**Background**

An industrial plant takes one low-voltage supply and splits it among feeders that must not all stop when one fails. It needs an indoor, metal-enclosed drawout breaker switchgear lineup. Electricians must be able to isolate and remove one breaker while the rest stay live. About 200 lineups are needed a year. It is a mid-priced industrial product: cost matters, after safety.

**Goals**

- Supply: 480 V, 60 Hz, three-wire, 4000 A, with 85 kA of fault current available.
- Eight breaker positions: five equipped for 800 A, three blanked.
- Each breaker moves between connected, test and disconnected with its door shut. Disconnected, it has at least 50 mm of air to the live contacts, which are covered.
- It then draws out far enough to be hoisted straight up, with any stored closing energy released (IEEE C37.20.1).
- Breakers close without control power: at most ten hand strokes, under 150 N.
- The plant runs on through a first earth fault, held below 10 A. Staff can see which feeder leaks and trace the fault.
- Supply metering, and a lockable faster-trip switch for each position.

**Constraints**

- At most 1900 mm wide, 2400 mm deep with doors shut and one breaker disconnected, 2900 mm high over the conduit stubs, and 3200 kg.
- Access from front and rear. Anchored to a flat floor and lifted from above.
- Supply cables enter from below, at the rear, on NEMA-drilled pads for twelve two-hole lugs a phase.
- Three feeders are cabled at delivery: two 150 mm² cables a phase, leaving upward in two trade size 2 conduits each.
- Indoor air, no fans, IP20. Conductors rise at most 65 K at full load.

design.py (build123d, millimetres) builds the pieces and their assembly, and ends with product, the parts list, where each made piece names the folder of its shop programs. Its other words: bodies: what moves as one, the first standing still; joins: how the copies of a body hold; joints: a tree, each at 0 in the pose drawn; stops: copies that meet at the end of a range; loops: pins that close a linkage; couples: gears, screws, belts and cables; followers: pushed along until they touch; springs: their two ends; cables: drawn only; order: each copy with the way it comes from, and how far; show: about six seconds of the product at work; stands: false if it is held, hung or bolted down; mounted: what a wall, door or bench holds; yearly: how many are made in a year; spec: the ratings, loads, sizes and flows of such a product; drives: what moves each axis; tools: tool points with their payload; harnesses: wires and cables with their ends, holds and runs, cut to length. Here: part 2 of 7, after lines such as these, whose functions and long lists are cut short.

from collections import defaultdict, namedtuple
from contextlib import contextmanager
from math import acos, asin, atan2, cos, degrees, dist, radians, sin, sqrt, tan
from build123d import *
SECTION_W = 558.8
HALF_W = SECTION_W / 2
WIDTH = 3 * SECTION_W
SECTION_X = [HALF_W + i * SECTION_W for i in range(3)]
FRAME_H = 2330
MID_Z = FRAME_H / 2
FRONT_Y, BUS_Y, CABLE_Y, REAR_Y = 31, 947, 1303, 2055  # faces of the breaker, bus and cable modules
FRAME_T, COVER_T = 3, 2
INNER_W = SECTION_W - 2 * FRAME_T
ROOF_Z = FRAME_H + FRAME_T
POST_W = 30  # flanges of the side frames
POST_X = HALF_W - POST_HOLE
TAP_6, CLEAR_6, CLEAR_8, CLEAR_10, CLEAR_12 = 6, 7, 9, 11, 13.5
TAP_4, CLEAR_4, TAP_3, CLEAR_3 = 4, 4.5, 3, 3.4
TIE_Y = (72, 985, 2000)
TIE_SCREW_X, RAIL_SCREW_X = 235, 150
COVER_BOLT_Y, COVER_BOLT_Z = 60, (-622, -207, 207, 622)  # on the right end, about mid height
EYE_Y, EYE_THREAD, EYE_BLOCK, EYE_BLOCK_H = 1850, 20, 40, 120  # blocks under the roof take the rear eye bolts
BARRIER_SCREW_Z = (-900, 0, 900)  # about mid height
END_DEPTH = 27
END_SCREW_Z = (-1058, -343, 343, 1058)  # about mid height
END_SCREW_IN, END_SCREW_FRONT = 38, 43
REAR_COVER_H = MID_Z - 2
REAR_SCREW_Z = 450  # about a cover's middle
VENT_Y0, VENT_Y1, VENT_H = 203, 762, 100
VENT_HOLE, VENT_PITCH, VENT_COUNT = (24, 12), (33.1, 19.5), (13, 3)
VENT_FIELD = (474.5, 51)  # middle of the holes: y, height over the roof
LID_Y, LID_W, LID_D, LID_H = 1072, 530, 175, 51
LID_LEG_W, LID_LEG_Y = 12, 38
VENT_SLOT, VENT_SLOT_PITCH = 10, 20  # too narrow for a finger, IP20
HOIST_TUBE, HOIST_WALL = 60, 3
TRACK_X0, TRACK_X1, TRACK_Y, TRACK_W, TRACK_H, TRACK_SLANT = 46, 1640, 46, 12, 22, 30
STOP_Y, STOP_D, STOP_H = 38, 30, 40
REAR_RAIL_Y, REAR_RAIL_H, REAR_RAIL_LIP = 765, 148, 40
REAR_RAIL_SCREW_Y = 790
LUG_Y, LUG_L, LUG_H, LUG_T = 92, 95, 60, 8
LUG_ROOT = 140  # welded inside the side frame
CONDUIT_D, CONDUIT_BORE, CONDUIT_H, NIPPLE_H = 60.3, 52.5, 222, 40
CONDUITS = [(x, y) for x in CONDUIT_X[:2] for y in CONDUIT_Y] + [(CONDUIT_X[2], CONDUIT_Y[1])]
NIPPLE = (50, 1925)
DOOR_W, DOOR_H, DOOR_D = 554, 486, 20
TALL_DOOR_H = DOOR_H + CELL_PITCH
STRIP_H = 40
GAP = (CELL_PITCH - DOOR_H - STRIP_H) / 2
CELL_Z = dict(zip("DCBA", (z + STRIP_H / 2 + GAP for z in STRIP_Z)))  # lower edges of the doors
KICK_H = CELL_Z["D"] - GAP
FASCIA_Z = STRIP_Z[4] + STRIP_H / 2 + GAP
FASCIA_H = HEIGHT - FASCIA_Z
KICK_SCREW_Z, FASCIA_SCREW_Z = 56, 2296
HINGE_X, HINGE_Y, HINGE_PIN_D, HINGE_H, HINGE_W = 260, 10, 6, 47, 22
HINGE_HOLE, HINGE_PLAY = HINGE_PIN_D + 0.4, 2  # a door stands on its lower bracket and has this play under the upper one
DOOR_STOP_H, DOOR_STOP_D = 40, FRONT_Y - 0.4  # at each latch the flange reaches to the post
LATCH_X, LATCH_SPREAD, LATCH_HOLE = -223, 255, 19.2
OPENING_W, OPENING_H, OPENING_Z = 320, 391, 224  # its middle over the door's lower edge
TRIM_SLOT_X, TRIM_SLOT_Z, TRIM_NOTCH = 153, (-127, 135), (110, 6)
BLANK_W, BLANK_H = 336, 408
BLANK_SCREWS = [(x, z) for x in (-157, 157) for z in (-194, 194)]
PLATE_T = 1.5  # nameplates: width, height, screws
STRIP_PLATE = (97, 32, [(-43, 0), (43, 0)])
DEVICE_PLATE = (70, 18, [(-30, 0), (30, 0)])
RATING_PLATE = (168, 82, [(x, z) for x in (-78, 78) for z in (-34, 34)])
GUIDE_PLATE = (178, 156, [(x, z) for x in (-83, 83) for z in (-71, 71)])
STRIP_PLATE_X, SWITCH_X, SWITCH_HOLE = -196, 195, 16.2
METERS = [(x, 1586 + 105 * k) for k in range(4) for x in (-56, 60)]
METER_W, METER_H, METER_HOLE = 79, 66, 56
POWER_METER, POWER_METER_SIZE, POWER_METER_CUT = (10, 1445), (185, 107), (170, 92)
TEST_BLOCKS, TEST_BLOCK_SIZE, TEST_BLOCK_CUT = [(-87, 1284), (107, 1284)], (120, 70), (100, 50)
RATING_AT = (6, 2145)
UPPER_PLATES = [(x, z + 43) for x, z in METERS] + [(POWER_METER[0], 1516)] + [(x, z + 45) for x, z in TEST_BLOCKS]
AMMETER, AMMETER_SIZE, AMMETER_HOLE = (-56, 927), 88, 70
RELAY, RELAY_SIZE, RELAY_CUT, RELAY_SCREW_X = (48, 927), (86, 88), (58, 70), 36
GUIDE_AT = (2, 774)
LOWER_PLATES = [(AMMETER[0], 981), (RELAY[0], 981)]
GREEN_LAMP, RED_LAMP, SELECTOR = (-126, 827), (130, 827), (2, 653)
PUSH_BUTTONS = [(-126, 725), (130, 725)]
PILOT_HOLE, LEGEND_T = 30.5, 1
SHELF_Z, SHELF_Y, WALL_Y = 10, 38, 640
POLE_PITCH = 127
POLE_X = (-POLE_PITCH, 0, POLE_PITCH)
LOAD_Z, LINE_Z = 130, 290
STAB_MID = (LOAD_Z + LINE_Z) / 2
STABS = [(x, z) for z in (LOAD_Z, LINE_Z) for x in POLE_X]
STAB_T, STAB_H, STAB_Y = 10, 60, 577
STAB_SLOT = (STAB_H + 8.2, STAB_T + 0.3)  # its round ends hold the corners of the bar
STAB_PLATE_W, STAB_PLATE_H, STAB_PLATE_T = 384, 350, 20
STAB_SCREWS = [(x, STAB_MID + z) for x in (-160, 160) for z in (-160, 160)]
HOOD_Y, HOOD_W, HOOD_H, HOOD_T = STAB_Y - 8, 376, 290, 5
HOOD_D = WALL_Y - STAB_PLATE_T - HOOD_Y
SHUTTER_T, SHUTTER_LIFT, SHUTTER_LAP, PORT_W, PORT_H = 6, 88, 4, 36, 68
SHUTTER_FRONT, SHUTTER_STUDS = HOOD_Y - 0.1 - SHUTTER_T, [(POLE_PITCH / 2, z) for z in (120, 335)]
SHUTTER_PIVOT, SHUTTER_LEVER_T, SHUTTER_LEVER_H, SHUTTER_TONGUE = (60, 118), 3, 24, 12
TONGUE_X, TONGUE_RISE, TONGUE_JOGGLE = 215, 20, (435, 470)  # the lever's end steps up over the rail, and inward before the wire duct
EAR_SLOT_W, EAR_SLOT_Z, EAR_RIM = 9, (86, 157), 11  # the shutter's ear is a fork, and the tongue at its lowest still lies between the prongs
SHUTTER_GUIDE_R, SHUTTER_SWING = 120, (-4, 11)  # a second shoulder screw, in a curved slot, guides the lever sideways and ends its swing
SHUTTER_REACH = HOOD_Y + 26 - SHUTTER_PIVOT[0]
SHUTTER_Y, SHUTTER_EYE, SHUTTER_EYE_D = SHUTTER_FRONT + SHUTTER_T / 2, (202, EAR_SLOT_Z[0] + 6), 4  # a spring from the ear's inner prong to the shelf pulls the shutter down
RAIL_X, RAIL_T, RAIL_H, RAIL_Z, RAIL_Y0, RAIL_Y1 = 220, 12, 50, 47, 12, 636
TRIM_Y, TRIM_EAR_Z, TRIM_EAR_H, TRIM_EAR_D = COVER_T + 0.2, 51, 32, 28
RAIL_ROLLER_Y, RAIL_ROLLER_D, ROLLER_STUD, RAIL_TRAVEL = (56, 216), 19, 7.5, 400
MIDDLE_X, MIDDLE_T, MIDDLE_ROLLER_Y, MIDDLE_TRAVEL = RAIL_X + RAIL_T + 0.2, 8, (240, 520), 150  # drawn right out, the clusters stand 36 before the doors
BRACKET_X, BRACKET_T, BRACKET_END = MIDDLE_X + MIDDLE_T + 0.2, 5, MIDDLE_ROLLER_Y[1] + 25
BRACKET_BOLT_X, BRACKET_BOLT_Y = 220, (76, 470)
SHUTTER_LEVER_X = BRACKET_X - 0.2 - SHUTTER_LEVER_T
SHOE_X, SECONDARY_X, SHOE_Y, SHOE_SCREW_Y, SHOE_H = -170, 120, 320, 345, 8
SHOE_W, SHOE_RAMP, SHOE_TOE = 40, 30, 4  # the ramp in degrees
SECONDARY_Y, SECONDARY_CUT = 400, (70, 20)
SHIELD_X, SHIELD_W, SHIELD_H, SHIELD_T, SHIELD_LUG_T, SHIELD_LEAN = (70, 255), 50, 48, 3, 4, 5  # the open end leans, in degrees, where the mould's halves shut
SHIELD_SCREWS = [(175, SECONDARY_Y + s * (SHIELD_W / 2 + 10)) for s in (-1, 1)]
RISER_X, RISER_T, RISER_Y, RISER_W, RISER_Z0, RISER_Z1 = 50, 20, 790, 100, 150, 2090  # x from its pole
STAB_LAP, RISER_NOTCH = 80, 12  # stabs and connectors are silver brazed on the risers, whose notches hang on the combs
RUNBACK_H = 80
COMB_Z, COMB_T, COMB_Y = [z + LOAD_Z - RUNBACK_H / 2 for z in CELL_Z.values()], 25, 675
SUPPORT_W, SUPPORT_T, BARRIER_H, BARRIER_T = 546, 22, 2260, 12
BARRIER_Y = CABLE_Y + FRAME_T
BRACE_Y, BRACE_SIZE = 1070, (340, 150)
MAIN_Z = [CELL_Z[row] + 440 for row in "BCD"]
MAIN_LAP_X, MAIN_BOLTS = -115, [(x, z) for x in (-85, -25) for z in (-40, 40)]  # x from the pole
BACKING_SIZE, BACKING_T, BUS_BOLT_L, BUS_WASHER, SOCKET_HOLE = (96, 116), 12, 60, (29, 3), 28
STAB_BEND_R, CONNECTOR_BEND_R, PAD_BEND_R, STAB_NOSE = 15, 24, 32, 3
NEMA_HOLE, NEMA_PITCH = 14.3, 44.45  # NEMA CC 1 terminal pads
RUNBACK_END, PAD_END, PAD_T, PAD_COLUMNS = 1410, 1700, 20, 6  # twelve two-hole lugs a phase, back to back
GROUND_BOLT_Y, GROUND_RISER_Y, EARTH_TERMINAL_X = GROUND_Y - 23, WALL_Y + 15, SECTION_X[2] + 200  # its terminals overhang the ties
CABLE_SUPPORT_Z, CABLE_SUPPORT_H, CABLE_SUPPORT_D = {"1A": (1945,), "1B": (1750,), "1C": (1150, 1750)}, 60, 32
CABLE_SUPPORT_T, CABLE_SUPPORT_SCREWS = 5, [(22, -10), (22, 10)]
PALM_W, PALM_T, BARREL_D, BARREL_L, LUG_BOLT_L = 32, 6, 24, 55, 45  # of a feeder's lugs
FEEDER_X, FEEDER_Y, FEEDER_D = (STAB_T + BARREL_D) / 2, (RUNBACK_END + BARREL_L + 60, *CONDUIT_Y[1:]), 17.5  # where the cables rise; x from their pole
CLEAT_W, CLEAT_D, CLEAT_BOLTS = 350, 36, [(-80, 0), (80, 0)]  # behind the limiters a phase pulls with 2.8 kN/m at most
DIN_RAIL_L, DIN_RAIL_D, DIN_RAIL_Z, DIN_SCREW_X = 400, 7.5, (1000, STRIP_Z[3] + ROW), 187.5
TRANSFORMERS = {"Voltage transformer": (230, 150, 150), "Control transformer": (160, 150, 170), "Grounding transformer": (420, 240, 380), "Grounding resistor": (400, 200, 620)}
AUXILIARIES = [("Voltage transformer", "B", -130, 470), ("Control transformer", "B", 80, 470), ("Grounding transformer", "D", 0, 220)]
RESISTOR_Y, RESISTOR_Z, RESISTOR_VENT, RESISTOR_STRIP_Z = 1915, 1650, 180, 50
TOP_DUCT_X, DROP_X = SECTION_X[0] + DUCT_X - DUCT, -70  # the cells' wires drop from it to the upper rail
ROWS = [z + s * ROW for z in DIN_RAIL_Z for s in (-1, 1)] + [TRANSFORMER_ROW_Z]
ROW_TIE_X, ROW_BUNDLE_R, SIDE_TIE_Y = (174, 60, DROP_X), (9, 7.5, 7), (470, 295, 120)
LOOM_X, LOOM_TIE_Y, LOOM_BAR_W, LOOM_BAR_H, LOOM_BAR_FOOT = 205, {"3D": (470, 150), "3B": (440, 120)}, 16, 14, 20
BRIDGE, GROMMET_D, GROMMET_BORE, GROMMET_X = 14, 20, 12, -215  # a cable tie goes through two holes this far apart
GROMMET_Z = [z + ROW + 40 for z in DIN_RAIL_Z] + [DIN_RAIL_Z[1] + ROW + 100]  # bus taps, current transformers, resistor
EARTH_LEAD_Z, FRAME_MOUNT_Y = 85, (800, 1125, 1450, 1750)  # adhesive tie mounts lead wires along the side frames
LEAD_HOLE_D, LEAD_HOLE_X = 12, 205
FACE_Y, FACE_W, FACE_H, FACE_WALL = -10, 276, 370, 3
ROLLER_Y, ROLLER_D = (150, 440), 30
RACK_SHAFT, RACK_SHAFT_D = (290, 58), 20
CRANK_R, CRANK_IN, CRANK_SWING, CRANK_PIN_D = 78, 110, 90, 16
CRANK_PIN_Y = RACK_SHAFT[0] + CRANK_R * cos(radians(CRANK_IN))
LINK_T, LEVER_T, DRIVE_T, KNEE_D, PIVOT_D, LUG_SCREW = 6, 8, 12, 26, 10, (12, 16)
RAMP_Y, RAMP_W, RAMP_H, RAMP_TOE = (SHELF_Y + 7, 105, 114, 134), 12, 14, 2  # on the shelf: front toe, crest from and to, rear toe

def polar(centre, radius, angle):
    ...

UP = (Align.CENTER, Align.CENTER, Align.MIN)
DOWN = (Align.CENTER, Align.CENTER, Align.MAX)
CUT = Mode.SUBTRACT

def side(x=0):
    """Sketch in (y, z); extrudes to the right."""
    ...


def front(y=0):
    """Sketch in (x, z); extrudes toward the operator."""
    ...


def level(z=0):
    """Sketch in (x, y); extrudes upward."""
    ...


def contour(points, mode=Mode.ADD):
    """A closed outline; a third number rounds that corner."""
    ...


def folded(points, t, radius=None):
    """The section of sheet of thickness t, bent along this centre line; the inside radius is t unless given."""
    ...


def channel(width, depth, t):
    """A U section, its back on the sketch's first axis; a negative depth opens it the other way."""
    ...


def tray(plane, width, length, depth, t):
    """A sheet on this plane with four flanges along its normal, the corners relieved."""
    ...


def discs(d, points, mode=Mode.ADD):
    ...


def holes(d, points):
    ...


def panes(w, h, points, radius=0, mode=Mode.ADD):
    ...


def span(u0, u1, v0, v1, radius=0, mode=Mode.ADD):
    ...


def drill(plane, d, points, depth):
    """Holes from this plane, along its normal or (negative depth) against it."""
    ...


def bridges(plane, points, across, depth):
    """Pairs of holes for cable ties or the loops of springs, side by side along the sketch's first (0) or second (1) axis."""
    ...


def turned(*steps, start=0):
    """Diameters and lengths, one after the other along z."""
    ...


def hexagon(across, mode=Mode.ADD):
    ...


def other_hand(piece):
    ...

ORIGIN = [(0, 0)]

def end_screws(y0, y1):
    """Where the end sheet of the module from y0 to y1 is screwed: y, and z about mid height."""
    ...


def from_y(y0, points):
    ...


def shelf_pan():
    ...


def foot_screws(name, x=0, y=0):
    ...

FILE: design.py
def make_auxiliary_shelf():
    with BuildPart() as part:
        shelf_pan()
        drill(level(), TAP_6, [p for name, _, x, y in AUXILIARIES for p in foot_screws(name, x, y)], -FRAME_T)
        bridges(level(), [(LOOM_X, y) for pair in LOOM_TIE_Y.values() for y in pair], 0, -FRAME_T)
    return part.part


def vent_slots(y, length, mode=Mode.ADD):
    with Locations((0, y)), GridLocations(VENT_SLOT_PITCH, 0, 22, 1):
        SlotOverall(length, VENT_SLOT, rotation=90, mode=mode)


def make_resistor_shelf():
    """High in the incoming cable compartment: air comes in at the rear covers and leaves through the roof."""
    with BuildPart() as part:
        tray(Plane((0, 0, 0), (1, 0, 0), (0, 0, -1)), INNER_W, TRANSFORMERS["Grounding resistor"][1] + 60, 20, FRAME_T)
        with BuildSketch():
            vent_slots(0, RESISTOR_VENT)
            discs(TAP_6, foot_screws("Grounding resistor"))
        extrude(amount=-FRAME_T, mode=CUT)
    return part.part


def rear_wall(rows):
    """The wall behind a stack, opened for the stabs of these cells."""
    with BuildSketch() as section:
        channel(INNER_W, POST_W, FRAME_T)
    extrude(section.sketch, amount=FRAME_H - FRAME_T)
    for z in (CELL_Z[row] - FRAME_T for row in rows):
        with BuildSketch(front()) as opening:
            panes(STAB_PLATE_W - 20, HOOD_H - 10, [(0, z + STAB_MID)], 10)
            discs(TAP_6, [(x, z + v) for x, v in STAB_SCREWS])
            discs(LEAD_HOLE_D, [(LEAD_HOLE_X, z - STRIP_H / 2 - GAP)])
            panes(SHOE_W + 4, SHOE_H + 4, [(SHOE_X, z + SHELF_Z + SHOE_H / 2)], 2)
        extrude(opening.sketch, amount=-FRAME_T, mode=CUT)


def make_three_cell_wall():
    with BuildPart() as part:
        rear_wall("ABC")
    return part.part


def make_two_cell_wall():
    with BuildPart() as part:
        rear_wall("AB")
    return part.part


def make_auxiliary_wall():
    with BuildPart() as part:
        rear_wall("")
        drill(front(), TAP_4, [(s * DIN_SCREW_X, z - FRAME_T) for z in DIN_RAIL_Z for s in (-1, 1)], -FRAME_T)
        drill(front(), GROMMET_D, [(GROMMET_X, z - FRAME_T) for z in GROMMET_Z], -FRAME_T)
        drill(front(), LEAD_HOLE_D, [(LEAD_HOLE_X, EARTH_LEAD_Z - FRAME_T)], -FRAME_T)
        bridges(front(), [(x, z - FRAME_T) for x in ROW_TIE_X for z in ROWS], 1, -FRAME_T)
        bridges(front(), [(DROP_X, GROMMET_Z[1] - FRAME_T)], 0, -FRAME_T)
    return part.part


# ---- Ends and rear
def end_sheet(y0, y1):
    """A pan that stands off the left end on its flanges."""
    with BuildPart() as part:
        tray(Plane((0, (y1 - y0) / 2, FRAME_T / 2), (0, 1, 0), (1, 0, 0)), y1 - y0 - 1, ROOF_Z, END_DEPTH, FRAME_T)
        drill(side(), CLEAR_8, from_y(y0, end_screws(y0, min(y1, REAR_Y))), FRAME_T)
    return part.part


def make_front_end_sheet():
    return end_sheet(0, BUS_Y)


def make_middle_end_sheet():
    return end_sheet(BUS_Y, CABLE_Y)


def make_rear_end_sheet():
    return end_sheet(CABLE_Y, REAR_Y + COVER_T)


RIGHT_COVER_SCREWS = [(y, z) for y in (BUS_Y + END_SCREW_IN, REAR_Y - END_SCREW_IN) for z in END_SCREW_Z]
RIGHT_FRONT_SCREWS = [(COVER_BOLT_Y, z) for z in COVER_BOLT_Z] + [(BUS_Y - END_SCREW_IN, z) for z in END_SCREW_Z]


def make_right_front_cover():
    with BuildPart() as part:
        with BuildSketch(side()):
            span(0, BUS_Y - FRONT_Y - 1, -MID_Z, MID_Z, 3)
            holes(CLEAR_6, from_y(FRONT_Y, RIGHT_FRONT_SCREWS))
        extrude(amount=COVER_T)
    return part.part


def make_right_end_cover():
    with BuildPart() as part:  # closes the bus and cable modules
        with BuildSketch(side()):
            span(0, REAR_Y - BUS_Y, -MID_Z, MID_Z, 3)
            holes(CLEAR_6, from_y(BUS_Y, RIGHT_COVER_SCREWS))
        extrude(amount=COVER_T)
    return part.part


REAR_SCREWS = [(s * POST_X, t * REAR_SCREW_Z) for s in (-1, 1) for t in (-1, 1)]


def make_rear_cover():
    with BuildPart() as part:  # with a band of vents at each end
        with BuildSketch(front()):
            RectangleRounded(DOOR_W, REAR_COVER_H, 3)
            holes(CLEAR_6, REAR_SCREWS)
            with GridLocations(28, 960, 16, 2):
                SlotOverall(80, 10, rotation=90, mode=CUT)
        extrude(amount=-COVER_T)
    return part.part


# ---- Roof
ROOF_SCREWS = [(s * TIE_SCREW_X, y) for s in (-1, 1) for y in TIE_Y[1:]]


def roof_plate(conduits=(), end=0, vents=()):
    """An end plate is notched, on that hand, for the lifting lug."""
    with BuildPart() as part:
        with BuildSketch():
            span(0.5 - HALF_W, HALF_W - 0.5, FRONT_Y, REAR_Y)
            span(-220, 220, VENT_Y0 + 50, VENT_Y1 - 50, 10, CUT)
            for y, length in ((LID_Y, LID_D - 75), *vents):
                vent_slots(y, length, CUT)
            holes(CLEAR_6, ROOF_SCREWS + [(s * RAIL_SCREW_X, TIE_Y[0]) for s in (-1, 1)])
            holes(TAP_6, [(0, REAR_RAIL_SCREW_Y)])
            for x, y in conduits:
                holes(CONDUIT_D + 1.2, [(x - HALF_W, y)])
            if end:
                panes(2 * (FRAME_T + LUG_T + 1), LUG_L + 2, [(end * HALF_W, LUG_Y + LUG_L / 2)], 1, CUT)
                holes(EYE_THREAD + 2, [(end * (INNER_W - EYE_BLOCK) / 2, EYE_Y)])
        extrude(amount=FRAME_T)
    return part.part


def make_roof_plate():
    return roof_plate()


def make_end_roof_plate():
    return roof_plate(end=1, vents=[(RESISTOR_Y - 40, RESISTOR_VENT)])  # slots over the grounding resistor


def make_conduit_roof_plate():
    return roof_plate(CONDUITS + [NIPPLE], -1)


def make_vent_box():
    depth = VENT_Y1 - VENT_Y0
    with BuildPart() as part:
        tray(Plane((0, depth / 2, VENT_H), (1, 0, 0), (0, 0, -1)), SECTION_W - 3, depth, VENT_H, COVER_T)
        with BuildSketch(side()):
            with Locations((VENT_FIELD[0] - VENT_Y0, VENT_FIELD[1])), GridLocations(*VENT_PITCH, *VENT_COUNT):
                RectangleRounded(*VENT_HOLE, 4)
        extrude(amount=HALF_W, both=True, mode=CUT)
    return part.part


def make_bus_vent_lid():
    """It stands over the roof's opening on four legs."""
    with BuildPart() as part:
        with BuildSketch(level(LID_H)):
            RectangleRounded(LID_W, LID_D, 3)
        extrude(amount=-FRAME_T)
        for y in (-LID_LEG_Y, LID_LEG_Y):
            with BuildSketch(Plane((0, y, LID_H), (1, 0, 0), (0, -1, 0))):
                channel(LID_W + 5 * FRAME_T, -LID_H, FRAME_T)
            extrude(amount=LID_LEG_W / 2, both=True)
    return part.part


def hoist_rail(sections):
    with BuildPart() as part:
        with BuildSketch(side(0.5)):
            span(0, HOIST_TUBE, 0, HOIST_TUBE, 2 * HOIST_WALL)
            span(HOIST_WALL, HOIST_TUBE - HOIST_WALL, HOIST_WALL, HOIST_TUBE - HOIST_WALL, HOIST_WALL, CUT)
        extrude(amount=sections * SECTION_W - 1)
        drill(level(), TAP_6, [(x + s * RAIL_SCREW_X, TIE_Y[0] - FRONT_Y) for x in SECTION_X[:sections] for s in (-1, 1)], HOIST_WALL)
    return part.part


def make_short_hoist_rail():
    return hoist_rail(1)


def make_long_hoist_rail():
    return hoist_rail(2)


def make_hoist_track():
    length = TRACK_X1 - TRACK_X0
    with BuildPart() as part:
        with BuildSketch(front()):
            contour([(0, 0), (length, 0), (length - TRACK_H * tan(radians(TRACK_SLANT)), TRACK_H), (0, TRACK_H)])
        extrude(amount=-TRACK_W)
    return part.part


def make_hoist_stop():
    with BuildPart() as part:
        Box(TRACK_X0 - 1, STOP_D, STOP_H, align=Align.MIN)
    return part.part


def make_rear_hoist_rail():
    low, high = FRAME_T / 2, REAR_RAIL_H - FRAME_T / 2
    with BuildPart() as part:
        with BuildSketch(side(1)):
            folded([(REAR_RAIL_LIP, low), (0, low), (0, high), (-REAR_RAIL_LIP, high)], FRAME_T, 6)
        extrude(amount=WIDTH - 2)
        drill(level(), CLEAR_6, [(x, REAR_RAIL_SCREW_Y - REAR_RAIL_Y) for x in SECTION_X], FRAME_T)
    return part.part


def make_lifting_lug():
    with BuildPart() as part:
        with BuildSketch(side(-LUG_T / 2)):
            contour([(0, 0, 2), (16, 0, 4), (16, -LUG_ROOT, 8), (LUG_L, -LUG_ROOT, 8), (LUG_L, 28, 8), (30, LUG_H, 20), (0, LUG_H, 4)])
            holes(28, [(30, 28)])
        extrude(amount=LUG_T)
    return part.part


def make_lifting_block():
    """Welded into the top rear corner of each end, for an eye bolt M20, ISO 3266; its top is z = 0"""
    with BuildPart() as part:
        Box(EYE_BLOCK, EYE_BLOCK, EYE_BLOCK_H, align=DOWN)
        drill(level(), EYE_THREAD, ORIGIN, -2 * EYE_THREAD)
    return part.part


def conduit(height):
    """Rigid conduit, trade size 2, in a box connector whose shoulder stands on z = 0."""
    with BuildPart() as part:
        turned((CONDUIT_D, 16), (72, 10), (CONDUIT_D, height), start=-16)
        Hole(CONDUIT_BORE / 2)
    return part.part


def make_conduit_stub():
    return conduit(CONDUIT_H)


def make_conduit_nipple():
    return conduit(NIPPLE_H)


def make_conduit_locknut():
    with BuildPart() as part:
        with BuildSketch():
            Circle(38)
            with PolarLocations(39, 8):
                Rectangle(8, 14, mode=CUT)
            holes(CONDUIT_D, ORIGIN)
        extrude(amount=-5)
    return part.part


def make_grounding_bushing():
    with BuildPart() as part:
        turned((74, 16), (68, 6), start=-12)
        with BuildSketch(level(-10)):  # lay-in lug for the bonding wire
            span(35, 52, -7, 7, 2)
        extrude(amount=14)
        with Locations((45, 0, 4)):
            Cylinder(3.5, 9, align=UP)
        Cylinder(CONDUIT_D / 2, 12, align=DOWN, mode=CUT)
        Hole(CONDUIT_BORE / 2)
    return part.part


# ---- Fascias, strips and doors: the origin is the middle of the face
def front_channel(height, screw_z, hinge_edges):
    """A channel whose flanges bear on the posts; they are cut back where a hinge bracket lies."""
    with BuildSketch(Plane((0, 0, 0), (0, 0, -1), (1, 0, 0))) as section:
        channel(height, FRONT_Y, COVER_T)
    extrude(section.sketch, amount=DOOR_W / 2, both=True)
    drill(front(), CLEAR_8, [(-POST_X, screw_z), (POST_X, screw_z)], -COVER_T)
    for edge in hinge_edges:
        with BuildSketch(level(edge * height / 2)) as notch:
            span(HINGE_X - HINGE_W / 2 - 2, DOOR_W / 2, 0, FRONT_Y)
        extrude(notch.sketch, amount=-edge * (2 * COVER_T + 0.5), mode=CUT)


def make_fascia():
    with BuildPart() as part:
        front_channel(FASCIA_H, FASCIA_SCREW_Z - FASCIA_Z - FASCIA_H / 2, ())
    return part.part


def make_kick_plate():
    with BuildPart() as part:
        front_channel(KICK_H, KICK_SCREW_Z - KICK_H / 2, (1,))
    return part.part


def plate_screws(plate, places):
    return [(x + u, z + v) for x, z in places for u, v in plate[2]]


def make_auxiliary_strip():
    with BuildPart() as part:
        front_channel(STRIP_H, 0, (-1, 1))
        drill(front(), TAP_3, plate_screws(STRIP_PLATE, [(STRIP_PLATE_X, 0)]), -COVER_T)
    return part.part


def make_cell_strip():
    with BuildPart() as part:
        add(make_auxiliary_strip())
        drill(front(), SWITCH_HOLE, [(SWITCH_X, 0)], -COVER_T)
    return part.part


def make_hinge_bracket():
    reach = FRONT_Y - HINGE_Y
    with BuildPart() as part:  # the origin is on the hinge line
        with BuildSketch(Plane((0, reach, HINGE_PLAY / 2), (0, 0, 1), (1, 0, 0))):
            channel(HINGE_H - HINGE_PLAY, reach + 7, FRAME_T)
        extrude(amount=HINGE_W / 2, both=True)
        Hole(HINGE_PIN_D / 2)
        with BuildSketch(front(reach)), Locations((POST_X - HINGE_X + HINGE_W / 2, 0)):  # open notch for the strip's screw
            SlotCenterToCenter(HINGE_W, CLEAR_8)
        extrude(amount=FRAME_T, mode=CUT)
    return part.part


def door_pan(height, latches):
    tray(Plane((0, 0, 0), (1, 0, 0), (0, 1, 0)), DOOR_W, height, DOOR_D, COVER_T)
    with BuildSketch(side(-DOOR_W / 2)) as stops:
        for z in latches:
            span(DOOR_D / 2, DOOR_STOP_D, z - DOOR_STOP_H / 2, z + DOOR_STOP_H / 2, 3)
    extrude(stops.sketch, amount=COVER_T)
    drill(level(-height / 2), HINGE_HOLE, [(HINGE_X, HINGE_Y)], height)
    drill(front(), LATCH_HOLE, [(LATCH_X, z) for z in latches], -COVER_T)


OPENING_AT = [(0, OPENING_Z - DOOR_H / 2)]
UPPER_DOOR_Z, LOWER_DOOR_Z = CELL_Z["B"] + TALL_DOOR_H / 2, CELL_Z["D"] + TALL_DOOR_H / 2


def make_breaker_door():
    with BuildPart() as part:
        door_pan(DOOR_H, [0])
        with BuildSketch(front()):
            panes(OPENING_W, OPENING_H, OPENING_AT, 2)
        extrude(amount=-COVER_T, mode=CUT)
        with BuildSketch(side(DOOR_W / 2)):
            panes(DOOR_D, CRANK_PIN_D + 10, [(DOOR_D, CRANK_FLOOR + (CRANK_PIN_D - DOOR_H) / 2)], 3)  # the racking pin passes the open door's flange here
        extrude(amount=-COVER_T, mode=CUT)
    return part.part


def make_breaker_trim():
    """Fills the door's opening round the breaker. Its ears sit on the rails' pegs, and it lifts off them with the breaker"""
    z, reach = TRIM_EAR_Z - OPENING_Z, RAIL_X + RAIL_T + 5
    with BuildPart() as part:
        with BuildSketch(front()):
            RectangleRounded(OPENING_W + 30, OPENING_H + 30, 3)
            panes(2 * reach, TRIM_EAR_H - 5 * COVER_T, [(0, z)])
            RectangleRounded(FACE_W + 9, FACE_H + 9, 3, mode=CUT)
            panes(*TRIM_NOTCH, [(0, (FACE_H + 9) / 2)], 1, CUT)
            with Locations(*[(s * TRIM_SLOT_X, v) for s in (-1, 1) for v in TRIM_SLOT_Z]):
                SlotOverall(9, 4, rotation=90, mode=CUT)
        extrude(amount=-COVER_T)
        for x in (-reach, reach - TRIM_EAR_D):
            with BuildSketch(Plane((x, 0, z), (0, 0, -1), (1, 0, 0))):
                channel(TRIM_EAR_H, TRIM_EAR_D, COVER_T)
            extrude(amount=TRIM_EAR_D)
        with BuildSketch(level(z)):
            panes(2 * RAIL_T + 1, RAIL_T + 0.4, [(s * (RAIL_X + RAIL_T), RAIL_Y0 + RAIL_T / 2 - TRIM_Y) for s in (-1, 1)])
        extrude(amount=TRIM_EAR_H, both=True, mode=CUT)
    return part.part


def make_blank_door():
    with BuildPart() as part:
        door_pan(DOOR_H, [0])
        with BuildSketch(front()):
            with Locations(*OPENING_AT):
                RectangleRounded(BLANK_W - 40, BLANK_H - 40, 2)
                discs(TAP_4, BLANK_SCREWS)
        extrude(amount=-COVER_T, mode=CUT)
    return part.part


def make_blank_plate():
    with BuildPart() as part:
        with BuildSketch(front()):
            RectangleRounded(BLANK_W, BLANK_H, 2)
            holes(CLEAR_4, BLANK_SCREWS)
        extrude(amount=COVER_T)
    return part.part


def make_metering_door():
    with BuildPart() as part:
        door_pan(TALL_DOOR_H, [-LATCH_SPREAD, LATCH_SPREAD])
        with BuildSketch(front()):
            with Locations((0, -UPPER_DOOR_Z)):
                discs(METER_HOLE, METERS)
                panes(*POWER_METER_CUT, [POWER_METER])
                panes(*TEST_BLOCK_CUT, TEST_BLOCKS)
                discs(TAP_3, plate_screws(DEVICE_PLATE, UPPER_PLATES) + plate_screws(RATING_PLATE, [RATING_AT]))
        extrude(amount=-COVER_T, mode=CUT)
    return part.part


RELAY_SCREWS = [(RELAY[0] + s * RELAY_SCREW_X, RELAY[1]) for s in (-1, 1)]


def make_grounding_door():
    with BuildPart() as part:
        door_pan(TALL_DOOR_H, [-LATCH_SPREAD, LATCH_SPREAD])
        with BuildSketch(front()):
            with Locations((0, -LOWER_DOOR_Z)):
                discs(AMMETER_HOLE, [AMMETER])
                panes(*RELAY_CUT, [RELAY])
                discs(TAP_4, RELAY_SCREWS)
                discs(PILOT_HOLE, [GREEN_LAMP, RED_LAMP, SELECTOR] + PUSH_BUTTONS)
                discs(TAP_3, plate_screws(DEVICE_PLATE, LOWER_PLATES) + plate_screws(GUIDE_PLATE, [GUIDE_AT]))
        extrude(amount=-COVER_T, mode=CUT)
    return part.part


def make_nameplate(plate):
    width, height, screws = plate
    with BuildPart() as part:
        with BuildSketch(front()):
            Rectangle(width, height)
            holes(CLEAR_3, screws)
        extrude(amount=PLATE_T)
    return part.part


# ---- Bought door fittings: the door's face is z = 0, the operator stands at +z, y is up
def barbs(width, height=10, panel=COVER_T, length=12):
    """The two spring catches that hold a case in its cut-out."""
    with BuildSketch(Plane.XZ) as catches:
        for s in (-1, 1):
            contour([(s * (width / 2 - 2), -panel), (s * (width / 2 + 0.6), -panel), (s * (width / 2 - 2), -panel - length)])
    extrude(catches.sketch, amount=height / 2, both=True)


def make_latch_barrel():
    with BuildPart() as part:
        turned((19, 22), (28, 4), start=-22)
        chamfer(part.edges().sort_by(Axis.Z)[-1], 3)
        barbs(LATCH_HOLE, 3)
        Hole(5.1)
    return part.part


LATCH_GRIP = FRONT_Y + FRAME_T + 0.1


def make_latch_cam():
    """It reaches behind the frame's post."""
    with BuildPart() as part:
        with BuildSketch(level(-LATCH_GRIP)):
            contour([(-35, -9, 4), (9, -9, 8), (9, 9, 8), (-35, 9, 4)])
        extrude(amount=-3)
        turned((16, LATCH_GRIP - 22.1), start=-LATCH_GRIP)
        Box(7, 7, LATCH_GRIP, align=DOWN, mode=CUT)
    return part.part


def latch_spindle():
    turned((10, 26.1), (18, 7), start=-22.1)
    Box(7, 7, LATCH_GRIP, align=DOWN)


def make_latch_lever():
    with BuildPart() as part:
        latch_spindle()
        with BuildSketch(level(11)):
            Circle(10)
            contour([(-9.7, -2), (-4.5, -38, 4), (4.5, -38, 4), (9.7, -2)])
        extrude(amount=10)
        chamfer(part.faces().sort_by(Axis.Z)[-1].edges(), 1.5)
    return part.part


def make_latch_wing_knob():
    with BuildPart() as part:
        latch_spindle()
        turned((34, 7), start=4)
        with BuildSketch(level(11)):
            contour([(-27, -4, 3), (0, -8, 30), (27, -4, 3), (27, 4, 3), (0, 8, 30), (-27, 4, 3)])
        extrude(amount=14)
    return part.part


def make_maintenance_switch():
    with BuildPart() as part:
        turned((16, 30), start=-28)
        barbs(SWITCH_HOLE, 3)
        with BuildSketch(level(2)):
            RectangleRounded(26, 22, 2)
        extrude(amount=9)
        with BuildSketch(level(11)):
            SlotOverall(20, 7)
        extrude(amount=9)
    return part.part


def make_switch_guard():
    with BuildPart() as part:
        with BuildSketch():
            RectangleRounded(42, 33, 2)
        extrude(amount=25)
        with BuildSketch(level(2)):
            Rectangle(38, 29)
        extrude(amount=21, mode=CUT)
        drill(level(), 16, ORIGIN, 2)
        with BuildSketch():  # padlock ear
            span(20, 42, -9, 9, 2)
        extrude(amount=3)
        with BuildSketch(Plane.XZ):
            contour([(20, 2), (41, 2), (41, 19, 6), (20, 19)])
            holes(7, [(32, 11)])
        extrude(amount=2.5, both=True)
    return part.part


def make_ground_meter():
    with BuildPart() as part:
        turned((METER_HOLE - 0.4, 32), start=-32)
        barbs(METER_HOLE, 6)
        Box(METER_W, METER_H, 3, align=UP)
        with BuildSketch(level(3)):
            span(-METER_W / 2, METER_W / 2, -METER_H / 2, -3)
        extrude(amount=14, taper=3)
        drill(level(17), 4, [(0, -20)], -2)  # zero adjuster
        with Locations((-12, 0, -32), (12, 0, -32)):
            Cylinder(2, 10, align=DOWN)
    return part.part


def scale_ticks(z, centre, radius):
    """Long and short ticks, and the pointer at zero."""
    with BuildSketch(level(z)) as ticks:
        for count, length in ((5, 5), (17, 2.5)):
            with Locations(centre), PolarLocations(radius + length / 2, count, 46, 88, endpoint=True):
                Rectangle(length, 0.6)
        with Locations(centre), PolarLocations(radius * 0.7 - 1, 1, 134):
            Rectangle(radius * 0.6, 0.9)
    extrude(ticks.sketch, amount=-0.4, mode=CUT)


def make_ground_meter_dial():
    with BuildPart() as part:
        with BuildSketch(level(3)):
            span(-METER_W / 2, METER_W / 2, -3, METER_H / 2)
        extrude(amount=12, taper=3)
        scale_ticks(15, (0, -20), 40)
    return part.part


def make_power_meter():
    width, height = POWER_METER_CUT
    with BuildPart() as part:
        Box(width - 0.4, height - 0.4, 105, align=DOWN)
        barbs(width, 30)
        with BuildSketch():
            RectangleRounded(*POWER_METER_SIZE, 3)
        extrude(amount=30)
        chamfer(part.faces().sort_by(Axis.Z)[-1].edges(), 1.5)
        with BuildSketch(level(30)):  # the sunk keypad, and the bezel's dimples and grooves
            contour([(-93, 28), (-62, 35), (54, 35), (76, 6, 45), (42, -54), (-93, -54)])
            discs(3, [(-87 + 6.5 * k, 37 + 0.7 * k) for k in range(4)] + [polar((52, -16), 46, 39 + 9 * k) for k in range(5)] + [polar((78, -7), 10.5, 26 * k) for k in range(5)])
            for a, b in (((-92, 42), (-22, 53)), ((59, 36), (78, 32)), ((78, 32), (92, 24)), ((75, -53), (92, -36))):
                folded([a, b], 1)
        extrude(amount=-0.6, mode=CUT)
        with BuildSketch(level(30)):  # display, serial port, status lamps
            span(-62, 58, 15, 37, 1)
            panes(17, 9, [(20, -40)], 2)
            with Locations((-39, -18)), GridLocations(24, 8.5, 3, 4):
                Circle(1.5)
        extrude(amount=-1.5, mode=CUT)
        with BuildSketch(level(29)):  # keys
            with Locations((20, -12)):
                Circle(16)
                Circle(8, mode=CUT)
                Rectangle(34, 2.5, rotation=45, mode=CUT)
                Rectangle(34, 2.5, rotation=-45, mode=CUT)
            discs(8, [(42, -4), (54, -12), (42, -20)])
            discs(10, [(75, -11), (71, -24), (65, -37)])
        extrude(amount=2)
    return part.part

def make_test_block():
    width, height = TEST_BLOCK_CUT
    with BuildPart() as part:
        Box(width - 0.4, height - 0.4, 45, align=DOWN)
        barbs(width, 20)
        with BuildSketch():
            RectangleRounded(*TEST_BLOCK_SIZE, 12)
        extrude(amount=32)
        fillet(part.faces().sort_by(Axis.Z)[-1].edges(), 4)
        turned((22, 4), (18, 16), start=32)  # the cover's thumb nut
        chamfer(part.faces().sort_by(Axis.Z)[-1].edges(), 2)
    return part.part


def ammeter_outline():
    a, b = AMMETER_SIZE / 2, AMMETER_SIZE / 2 - 4
    contour([(-b, -b, 5), (0, -a - 1, 200), (b, -b, 5), (a + 1, 0, 200), (b, b, 5), (0, a + 1, 200), (-b, b, 5), (-a - 1, 0, 200)])


AMMETER_MASK = [(-33, -39), (33, -39), (28, -8, 4), (-28, -8, 4)]


def make_ammeter():
    with BuildPart() as part:
        turned((AMMETER_HOLE - 0.4, 36), start=-36)
        barbs(AMMETER_HOLE, 6)
        with BuildSketch():
            ammeter_outline()
        extrude(amount=2)
        with BuildSketch():
            contour(AMMETER_MASK)
        extrude(amount=17)
        with BuildSketch(level(17)), Locations((0, -24)), GridLocations(0, 4, 1, 7):  # ribbed mask
            Rectangle(AMMETER_SIZE, 1)
        extrude(amount=-0.5, mode=CUT)
        drill(level(17), 7, [(0, -22)], -1.5)  # zero adjuster
    return part.part


def make_ammeter_dial():
    with BuildPart() as part:
        with BuildSketch(level(2)):
            ammeter_outline()
            contour(AMMETER_MASK, CUT)
        extrude(amount=14)
        scale_ticks(16, (0, -22), 44)
    return part.part


def make_ground_relay():
    with BuildPart() as part:
        Box(RELAY_CUT[0] - 1, RELAY_CUT[1] - 1, 100, align=DOWN)
        Box(*RELAY_SIZE, 2, align=UP)
        with BuildSketch(level(2)):
            RectangleRounded(53, 51, 1)
        extrude(amount=3)
        with BuildSketch(level(5)):  # setting knobs, test and reset keys
            discs(8, [(-17, 2), (-5, 2), (14, 2)])
            panes(10, 5, [(-16, -11), (16, -11)], 1)
        extrude(amount=3)
        drill(level(5), 2.5, [(-17, 17), (-5, 17), (7, 17)], -1)  # lamps
        drill(level(), CLEAR_4, [(-RELAY_SCREW_X, 0), (RELAY_SCREW_X, 0)], 2)
    return part.part


def make_legend_plate():
    with BuildPart() as part:
        with BuildSketch():
            span(-30.5, 30.5, -22.5, 28.5, 1)
            holes(PILOT_HOLE, ORIGIN)
        extrude(amount=LEGEND_T)
    return part.part


def pilot_body():
    """The body of a 30 mm device, which comes through the door from behind."""
    turned((30, 14), start=-COVER_T)
    with Locations((0, 0, -COVER_T)):
        Box(40, 44, 50, align=DOWN)


def make_pilot_lamp():
    with BuildPart() as part:
        pilot_body()
        turned((28, 24), start=12)
        fillet(part.edges().sort_by(Axis.Z)[-1], 11)
    return part.part


def make_operator_body():
    with BuildPart() as part:
        pilot_body()
        drill(level(12), 25.2, ORIGIN, -10)
    return part.part


def make_pilot_ring():
    with BuildPart() as part:
        with BuildSketch(level(1)):
            RegularPolygon(19, 8, major_radius=False, rotation=22.5)
        extrude(amount=5)
        turned((35, 9), start=6)
        chamfer(part.edges().sort_by(Axis.Z)[-1], 1.2)
        Hole(15)
    return part.part


def make_push_button():
    with BuildPart() as part:
        turned((25, 14), start=6)
        fillet(part.edges().sort_by(Axis.Z)[-1], 1.5)
    return part.part


def make_selector_knob():
    with BuildPart() as part:
        turned((25, 18), start=2)
        with BuildSketch(level(17)):
            with Locations(polar((0, 0), 3, -30)):
                SlotOverall(36, 10, rotation=-30)
        extrude(amount=17)
    return part.part


# ---- Cell fittings
CRANK_SLOT = CRANK_PIN_Y - CRANK_PIN_D / 2 - 0.15, CRANK_PIN_Y + CRANK_PIN_D / 2 + 0.15
CRANK_FLOOR = RACK_SHAFT[1] + CRANK_R * sin(radians(CRANK_IN - CRANK_SWING)) - CRANK_PIN_D / 2 - 0.05
CRANK_TOP = RACK_SHAFT[1] + CRANK_R + 12
SHUTTER_LEVER_SCREWS = [SHUTTER_PIVOT, polar(SHUTTER_PIVOT, SHUTTER_GUIDE_R, SHUTTER_SWING[1])]


def roller_slot(first, last, drop, mode=CUT):
    """For rollers whose middles run from first to last; its play lies on the side that they don't bear on."""
    with Locations(((first + last) / 2, RAIL_Z - drop)):
        SlotOverall(last - first + RAIL_ROLLER_D + 0.1, RAIL_ROLLER_D + 0.3, mode=mode)


def make_rail_bracket():
    """An angle on the shelf, its inner face x = 0. It guides the middle rail's rollers, carries the shutter lever, and takes the racking thrust:
    the crank's pin comes in along its channel and rises in its upright slot, so the breaker can be drawn out only when it is disconnected."""
    edge, (near, far), low = BRACKET_T / 2, CRANK_SLOT, CRANK_FLOOR - 2
    high, top, tail = CRANK_FLOOR + CRANK_PIN_D + 2, CRANK_TOP + 22, RAIL_Z + 35
    with BuildPart() as part:
        with BuildSketch(front(BRACKET_END)):
            folded([(BRACKET_BOLT_X - 14 - BRACKET_X, SHELF_Z + edge), (edge, SHELF_Z + edge), (edge, RAIL_Z)], BRACKET_T, 6)
        extrude(amount=BRACKET_END - SHELF_Y)
        with BuildSketch(side()):
            contour([(SHELF_Y, RAIL_Z), (SHELF_Y, low, 6), (far, low, 8), (far, CRANK_TOP, 8), (near, CRANK_TOP, 8), (near, high, 5), (SHELF_Y, high, 6),
                     (SHELF_Y, SHUTTER_PIVOT[1] + 14, 6), (near - 30, top, 20), (far + 28, top, 20), (far + 50, tail, 20), (BRACKET_END, tail, 10), (BRACKET_END, RAIL_Z)])
        extrude(amount=BRACKET_T)
        with BuildSketch(side()):
            for y, drop in zip(MIDDLE_ROLLER_Y, (-0.1, 0.1)):
                roller_slot(y - MIDDLE_TRAVEL, y, drop, Mode.ADD)
        extrude(amount=BRACKET_T, mode=CUT)
        drill(side(), 8, SHUTTER_LEVER_SCREWS, BRACKET_T)
        drill(level(SHELF_Z), 8, [(BRACKET_BOLT_X - BRACKET_X, y) for y in BRACKET_BOLT_Y], BRACKET_T)
    return part.part


def make_left_rail_bracket():
    return other_hand(make_rail_bracket())


def make_middle_rail():
    """The telescope's middle member: two rollers inside carry the drawout rail, two outside run in the bracket."""
    with BuildPart() as part:
        with BuildSketch(side(-MIDDLE_T / 2)):
            span(SHELF_Y, BRACKET_END, RAIL_Z - RAIL_H / 2, RAIL_Z + RAIL_H / 2, 3)
            holes(8, [(y, RAIL_Z) for y in RAIL_ROLLER_Y + MIDDLE_ROLLER_Y])
        extrude(amount=MIDDLE_T)
    return part.part


def make_drawout_rail():
    """The breaker rolls on its upper edge, and under its hook as the clusters engage. The hoist lowers the racking pin into its fork, and the trim over its peg."""
    (near, far), edge = CRANK_SLOT, RAIL_Z + RAIL_H / 2
    back, roof = ROLLER_Y[1] + ROLLER_D / 2 + 1, edge + ROLLER_D + 0.5
    with BuildPart() as part:
        with BuildSketch(side(-RAIL_T / 2)):
            span(RAIL_Y0, RAIL_Y1, edge - RAIL_H, edge, 3)
            contour([(near - 30, RAIL_Z), (near - 18, CRANK_TOP, 5), (near, CRANK_TOP, 6), (near, CRANK_FLOOR, 8), (far, CRANK_FLOOR, 8), (far, CRANK_TOP, 6), (far + 18, CRANK_TOP, 5), (far + 30, RAIL_Z)])
            contour([(back, edge), (back, roof, 4), (back - 58, roof), (back - 68, roof + 3), (back - 68, roof + 12, 3), (back + 20, roof + 18, 8), (back + 20, edge)])
            span(RAIL_Y0 + RAIL_T, TRIM_Y + TRIM_EAR_D + 6, TRIM_EAR_Z - TRIM_EAR_H / 2, edge, mode=CUT)
            roller_slot(RAIL_ROLLER_Y[0], RAIL_ROLLER_Y[1] + RAIL_TRAVEL, 0.1)
        extrude(amount=RAIL_T)
    return part.part


def make_rail_roller(track):
    """A flanged track roller for a plate of this thickness; its stud's shoulder is z = 0."""
    with BuildPart() as part:
        turned((8, ROLLER_STUD), (RAIL_ROLLER_D, track + 0.8), (RAIL_ROLLER_D + 7, 2.5), start=-ROLLER_STUD)
        with BuildSketch(level(track + 3.3)):
            hexagon(4)
        extrude(amount=-4, mode=CUT)
    return part.part


def make_stab_plate():
    with BuildPart() as part:
        with BuildSketch(front()):
            panes(STAB_PLATE_W, STAB_PLATE_H, [(0, STAB_MID)], 6)
            with Locations(*STABS):
                SlotOverall(*STAB_SLOT, rotation=90, mode=CUT)
            holes(CLEAR_6, STAB_SCREWS)
        extrude(amount=STAB_PLATE_T)
    return part.part


def make_stab_hood():
    """A cup over the six stabs, with a chamber for each phase; its face is y = 0."""
    with BuildPart() as part:
        with BuildSketch(front(HOOD_D)):
            panes(HOOD_W, HOOD_H, [(0, STAB_MID)], 10)
        extrude(amount=HOOD_D, taper=1)
        with BuildSketch(front(HOOD_D)):
            panes(STAB_PLATE_W, STAB_PLATE_H, [(0, STAB_MID)], 6)
        extrude(amount=HOOD_T, taper=1)
        with BuildSketch(front(HOOD_D)):
            panes(POLE_PITCH - 6, HOOD_H - 2 * HOOD_T, [(0, STAB_MID)], 6)
            for s in (-1, 1):
                span(*sorted((s * (POLE_PITCH / 2 + 3), s * (HOOD_W / 2 - HOOD_T))), STAB_MID - HOOD_H / 2 + HOOD_T, STAB_MID + HOOD_H / 2 - HOOD_T, 6)
        extrude(amount=HOOD_D - HOOD_T, taper=1, mode=CUT)
        with BuildSketch(front(1)):
            discs(18, SHUTTER_STUDS)
        extrude(amount=-20, taper=1)
        with BuildSketch(front(HOOD_T + 0.1)):
            panes(PORT_W, PORT_H, STABS, 3)
        extrude(amount=HOOD_T + 0.2, taper=1, mode=CUT)
        drill(front(), 8, SHUTTER_STUDS, -15)
        drill(front(HOOD_D), CLEAR_6, STAB_SCREWS, HOOD_T)
    return part.part


def make_shutter():
    """Drawn shut, hanging on its two screws. Lifted, its lower edge clears the load ports and its windows stand before the line ports."""
    half, ear = POLE_PITCH + PORT_W, TONGUE_X + EAR_SLOT_W / 2 + EAR_RIM
    low, top = LOAD_Z - PORT_H / 2 - SHUTTER_LAP, SHUTTER_STUDS[1][1] + 15
    (under, root), over = EAR_SLOT_Z, EAR_SLOT_Z[1] + EAR_RIM
    fork = [(TONGUE_X + s * EAR_SLOT_W / 2, v) for s, v in ((-1, under), (-1, root), (1, root), (1, under))]
    x, z = SHUTTER_STUDS[0]
    foot = z - SHUTTER_LIFT - 15
    with BuildPart() as part:
        with BuildSketch(front()):
            contour([(*p, 4) for p in [(-half, top), (-half, low), (x - 16, low), (x - 16, foot), (x + 16, foot), (x + 16, low), (half, low), (half + 30, under), *fork, (ear, under), (ear, over), (half, over + 15), (half, top)]])
            panes(PORT_W, LINE_Z - LOAD_Z - PORT_H - 2 * SHUTTER_LAP, [(pole, STAB_MID) for pole in POLE_X], 3, CUT)
            holes(SHUTTER_EYE_D, [SHUTTER_EYE])
            with Locations(*[(u, v - SHUTTER_LIFT / 2) for u, v in SHUTTER_STUDS]):
                SlotOverall(SHUTTER_LIFT + PIVOT_D + 0.1, PIVOT_D + 0.3, rotation=90, mode=CUT)
        extrude(amount=SHUTTER_T)
    return part.part


def make_shutter_lever():
    """It rides on the right crank's pin, which rises in the first half of the racking stroke; its tongue lifts the shutter's ear. In an empty cell it hangs on its guide screw."""
    half, edge, knee = SHUTTER_LEVER_H / 2, SHUTTER_LEVER_T / 2, CRANK_PIN_Y + 30 - SHUTTER_PIVOT[0]
    low, top, neck = TONGUE_RISE - SHUTTER_TONGUE / 2, TONGUE_RISE + SHUTTER_TONGUE / 2, TONGUE_JOGGLE[0] - 15
    inward = TONGUE_X - SHUTTER_LEVER_X
    with BuildPart() as part:
        with BuildSketch(side()):
            contour([(-half, half, 11), (knee, half), (neck, top), (neck, low), (knee, -half), (-half, -half, 11)])
            with BuildLine(mode=Mode.PRIVATE):
                guide = CenterArc((0, 0), SHUTTER_GUIDE_R, 0, SHUTTER_SWING[1] - SHUTTER_SWING[0])
            SlotArc(guide, SHUTTER_LEVER_H - 1)
            SlotArc(guide, PIVOT_D + 0.4, mode=CUT)
            holes(PIVOT_D + 0.2, ORIGIN)
        extrude(amount=SHUTTER_LEVER_T)
        with BuildSketch(level(low)):
            folded([(edge, neck), (edge, TONGUE_JOGGLE[0]), (inward, TONGUE_JOGGLE[1]), (inward, SHUTTER_REACH)], SHUTTER_LEVER_T)
        extrude(amount=SHUTTER_TONGUE)
    return part.part


def make_discharge_ramp():
    """Welded on the shelf. Its front slope is the gentle one, since the lever's foot meets it toe first."""
    with BuildPart() as part:
        with BuildSketch(side(-RAMP_W / 2)):
            contour([(RAMP_Y[0], 0), (RAMP_Y[0], RAMP_TOE), (RAMP_Y[1], RAMP_H, 10), (RAMP_Y[2], RAMP_H, 5), (RAMP_Y[3], RAMP_TOE), (RAMP_Y[3], 0)])
        extrude(amount=RAMP_W)
    return part.part


def make_ground_shoe():
    """It goes through the wall to the ground riser."""
    length = GROUND_RISER_Y - SHOE_Y
    with BuildPart() as part:
        with BuildSketch(side(-SHOE_W / 2)):
            contour([(0, 0), (length, 0), (length, SHOE_H), ((SHOE_H - SHOE_TOE) / tan(radians(SHOE_RAMP)), SHOE_H), (0, SHOE_TOE)])
        extrude(amount=SHOE_W)
        drill(level(), 6, [(0, SHOE_SCREW_Y - SHOE_Y)], SHOE_H)
    return part.part


def make_secondary_block():
    with BuildPart() as part:
        with BuildSketch(side(-40)):
            contour([(-80, 0), (30, 0), (30, SHOE_H), (-70, SHOE_H), (-80, 3)])
        extrude(amount=80)
        Box(SECONDARY_CUT[0] - 0.3, SECONDARY_CUT[1] - 0.3, 16, align=DOWN)
        barbs(SECONDARY_CUT[0], panel=FRAME_T)
    return part.part


SHIELD_END = Plane(Pos(SHIELD_X[1], 0, 0) * Rot(0, 90 + SHIELD_LEAN, 0))


def make_gas_shield():
    """A trough under the shelf (z = 0) that keeps the exhaust of the breaker below off the secondary block and its wires, which leave by its open end."""
    (left, right), near, far = SHIELD_X, SECONDARY_Y - SHIELD_W / 2, SECONDARY_Y + SHIELD_W / 2
    with BuildPart() as part:
        with BuildSketch():
            contour([(left, near, 8), (right, near), (right, far), (left, far, 8)])
        extrude(amount=-SHIELD_H, taper=1.5)
        with BuildSketch():
            panes(24, SHIELD_W + 40, [(SHIELD_SCREWS[0][0], SECONDARY_Y)], 6)
        extrude(amount=-SHIELD_LUG_T, taper=1.5)
        with BuildSketch():
            span(left + SHIELD_T, right + 10, near + SHIELD_T, far - SHIELD_T, 5)
        extrude(amount=SHIELD_T - SHIELD_H, taper=1.5, mode=CUT)
        split(bisect_by=SHIELD_END, keep=Keep.BOTTOM)
        drill(level(), CLEAR_6, SHIELD_SCREWS, -SHIELD_LUG_T)
    return part.part


# ---- Bus
def stab_nose(part):
    chamfer(part.faces().sort_by(Axis.Y)[0].edges().filter_by(Axis.Z), STAB_NOSE)


STAB_STEP, STAB_BEND_Y = RISER_X - STAB_T / 2, WALL_Y + 45 - STAB_Y
LINE_STAB_LINE = [(0, 0), (0, STAB_BEND_Y), (STAB_STEP, STAB_BEND_Y + STAB_STEP), (STAB_STEP, RISER_Y + STAB_LAP - STAB_Y)]


def make_line_stab():
    """A blade that steps aside, behind the wall, to lap on its riser."""
    with BuildPart() as part:
        with BuildSketch():
            folded(LINE_STAB_LINE, STAB_T, STAB_BEND_R)
        extrude(amount=STAB_H / 2, both=True)
        stab_nose(part)
    return part.part


RUNBACK_HOLES = (RUNBACK_END - 20 - NEMA_PITCH, RUNBACK_END - 20)


def make_runback():
    """Load stab and cable pad in one bar; its shoulders lie between the stab plate and the barrier."""
    with BuildPart() as part:
        with BuildSketch(side(-STAB_T / 2)):
            span(0, RUNBACK_END - STAB_Y, -STAB_H / 2, STAB_H / 2)
            span(WALL_Y - STAB_Y, BARRIER_Y - STAB_Y - 0.5, -RUNBACK_H / 2, RUNBACK_H / 2, 3)
            holes(NEMA_HOLE, [(y - STAB_Y, 0) for y in RUNBACK_HOLES])  # NEMA two-hole pad
        extrude(amount=STAB_T)
        stab_nose(part)
    return part.part


def make_runback_brace():
    """Ties a feeder's three bars together between comb and barrier."""
    with BuildPart() as part:
        with BuildSketch(front()):
            RectangleRounded(*BRACE_SIZE, 8)
            with GridLocations(POLE_PITCH, 0, 3, 1):
                SlotOverall(STAB_SLOT[0] + RUNBACK_H - STAB_H, STAB_SLOT[1], rotation=90, mode=CUT)
        extrude(amount=COMB_T)
    return part.part


def make_cable_support():
    """A pan across the cable compartment; a cleat clamps the feeders on its back, y = 0."""
    with BuildPart() as part:
        tray(Plane((0, 0, 0), (1, 0, 0), (0, 1, 0)), INNER_W, CABLE_SUPPORT_H, CABLE_SUPPORT_D, CABLE_SUPPORT_T)
        drill(side(-INNER_W / 2), CLEAR_6, CABLE_SUPPORT_SCREWS, INNER_W)
        drill(front(), CLEAR_8, CLEAT_BOLTS, -CABLE_SUPPORT_T)
    return part.part


def make_cable_cleat():
    """A notch for each of a feeder's six cables, so that the forces between the phases cancel in it."""
    with BuildPart() as part:
        with BuildSketch(level(-COMB_T / 2)):
            span(-CLEAT_W / 2, CLEAT_W / 2, -CLEAT_D, 0, 3)
            with Locations(*[(x + s * FEEDER_X, 0) for x in POLE_X for s in (-1, 1)]):
                SlotOverall(2 * FEEDER_D, FEEDER_D, rotation=90, mode=CUT)
        extrude(amount=COMB_T)
        drill(front(), 8, CLEAT_BOLTS, CLEAT_D)
    return part.part


def make_cable_lug():
    """Its palm lies on z = 0, with the NEMA two-hole pattern; the barrel begins at the pad's end, x = 0, and runs along x."""
    bolts = [(y - RUNBACK_END, 0) for y in RUNBACK_HOLES]
    with BuildPart() as part:
        with BuildSketch():
            span(bolts[0][0] - PALM_W / 2, 10, -PALM_W / 2, PALM_W / 2, 5)
            holes(NEMA_HOLE, bolts)
        extrude(amount=PALM_T)
        with BuildSketch(side()):
            discs(BARREL_D, [(0, BARREL_D / 2)])
        extrude(amount=BARREL_L)
    return part.part


BARRIER_SCREWS = [(s * POST_X, z) for s in (-1, 1) for z in BARRIER_SCREW_Z]


def barrier(slot, bars, leads=()):
    """Shuts the bus off from the cable compartment, and holds the bars that pass through it. A socket reaches each bolt of the main joints through its own hole."""
    with BuildPart() as part:
        with BuildSketch(front()):
            RectangleRounded(SUPPORT_W, BARRIER_H, 5)
            with Locations(*[(x, z - MID_Z) for x, z in bars]):
                SlotOverall(*slot, rotation=90, mode=CUT)
            holes(CLEAR_6, BARRIER_SCREWS)
            holes(SOCKET_HOLE, [(pole + x, main + z - MID_Z) for pole, main in zip(POLE_X, MAIN_Z) for x, z in MAIN_BOLTS])
            if leads:
                holes(LEAD_HOLE_D + 4, [(x, z - MID_Z) for x, z in leads])
            else:  # over the ground riser's foot
                panes(SHOE_W + 12, 60, [(SHOE_X, -BARRIER_H / 2)], 5, CUT)
        extrude(amount=-BARRIER_T)
    return part.part
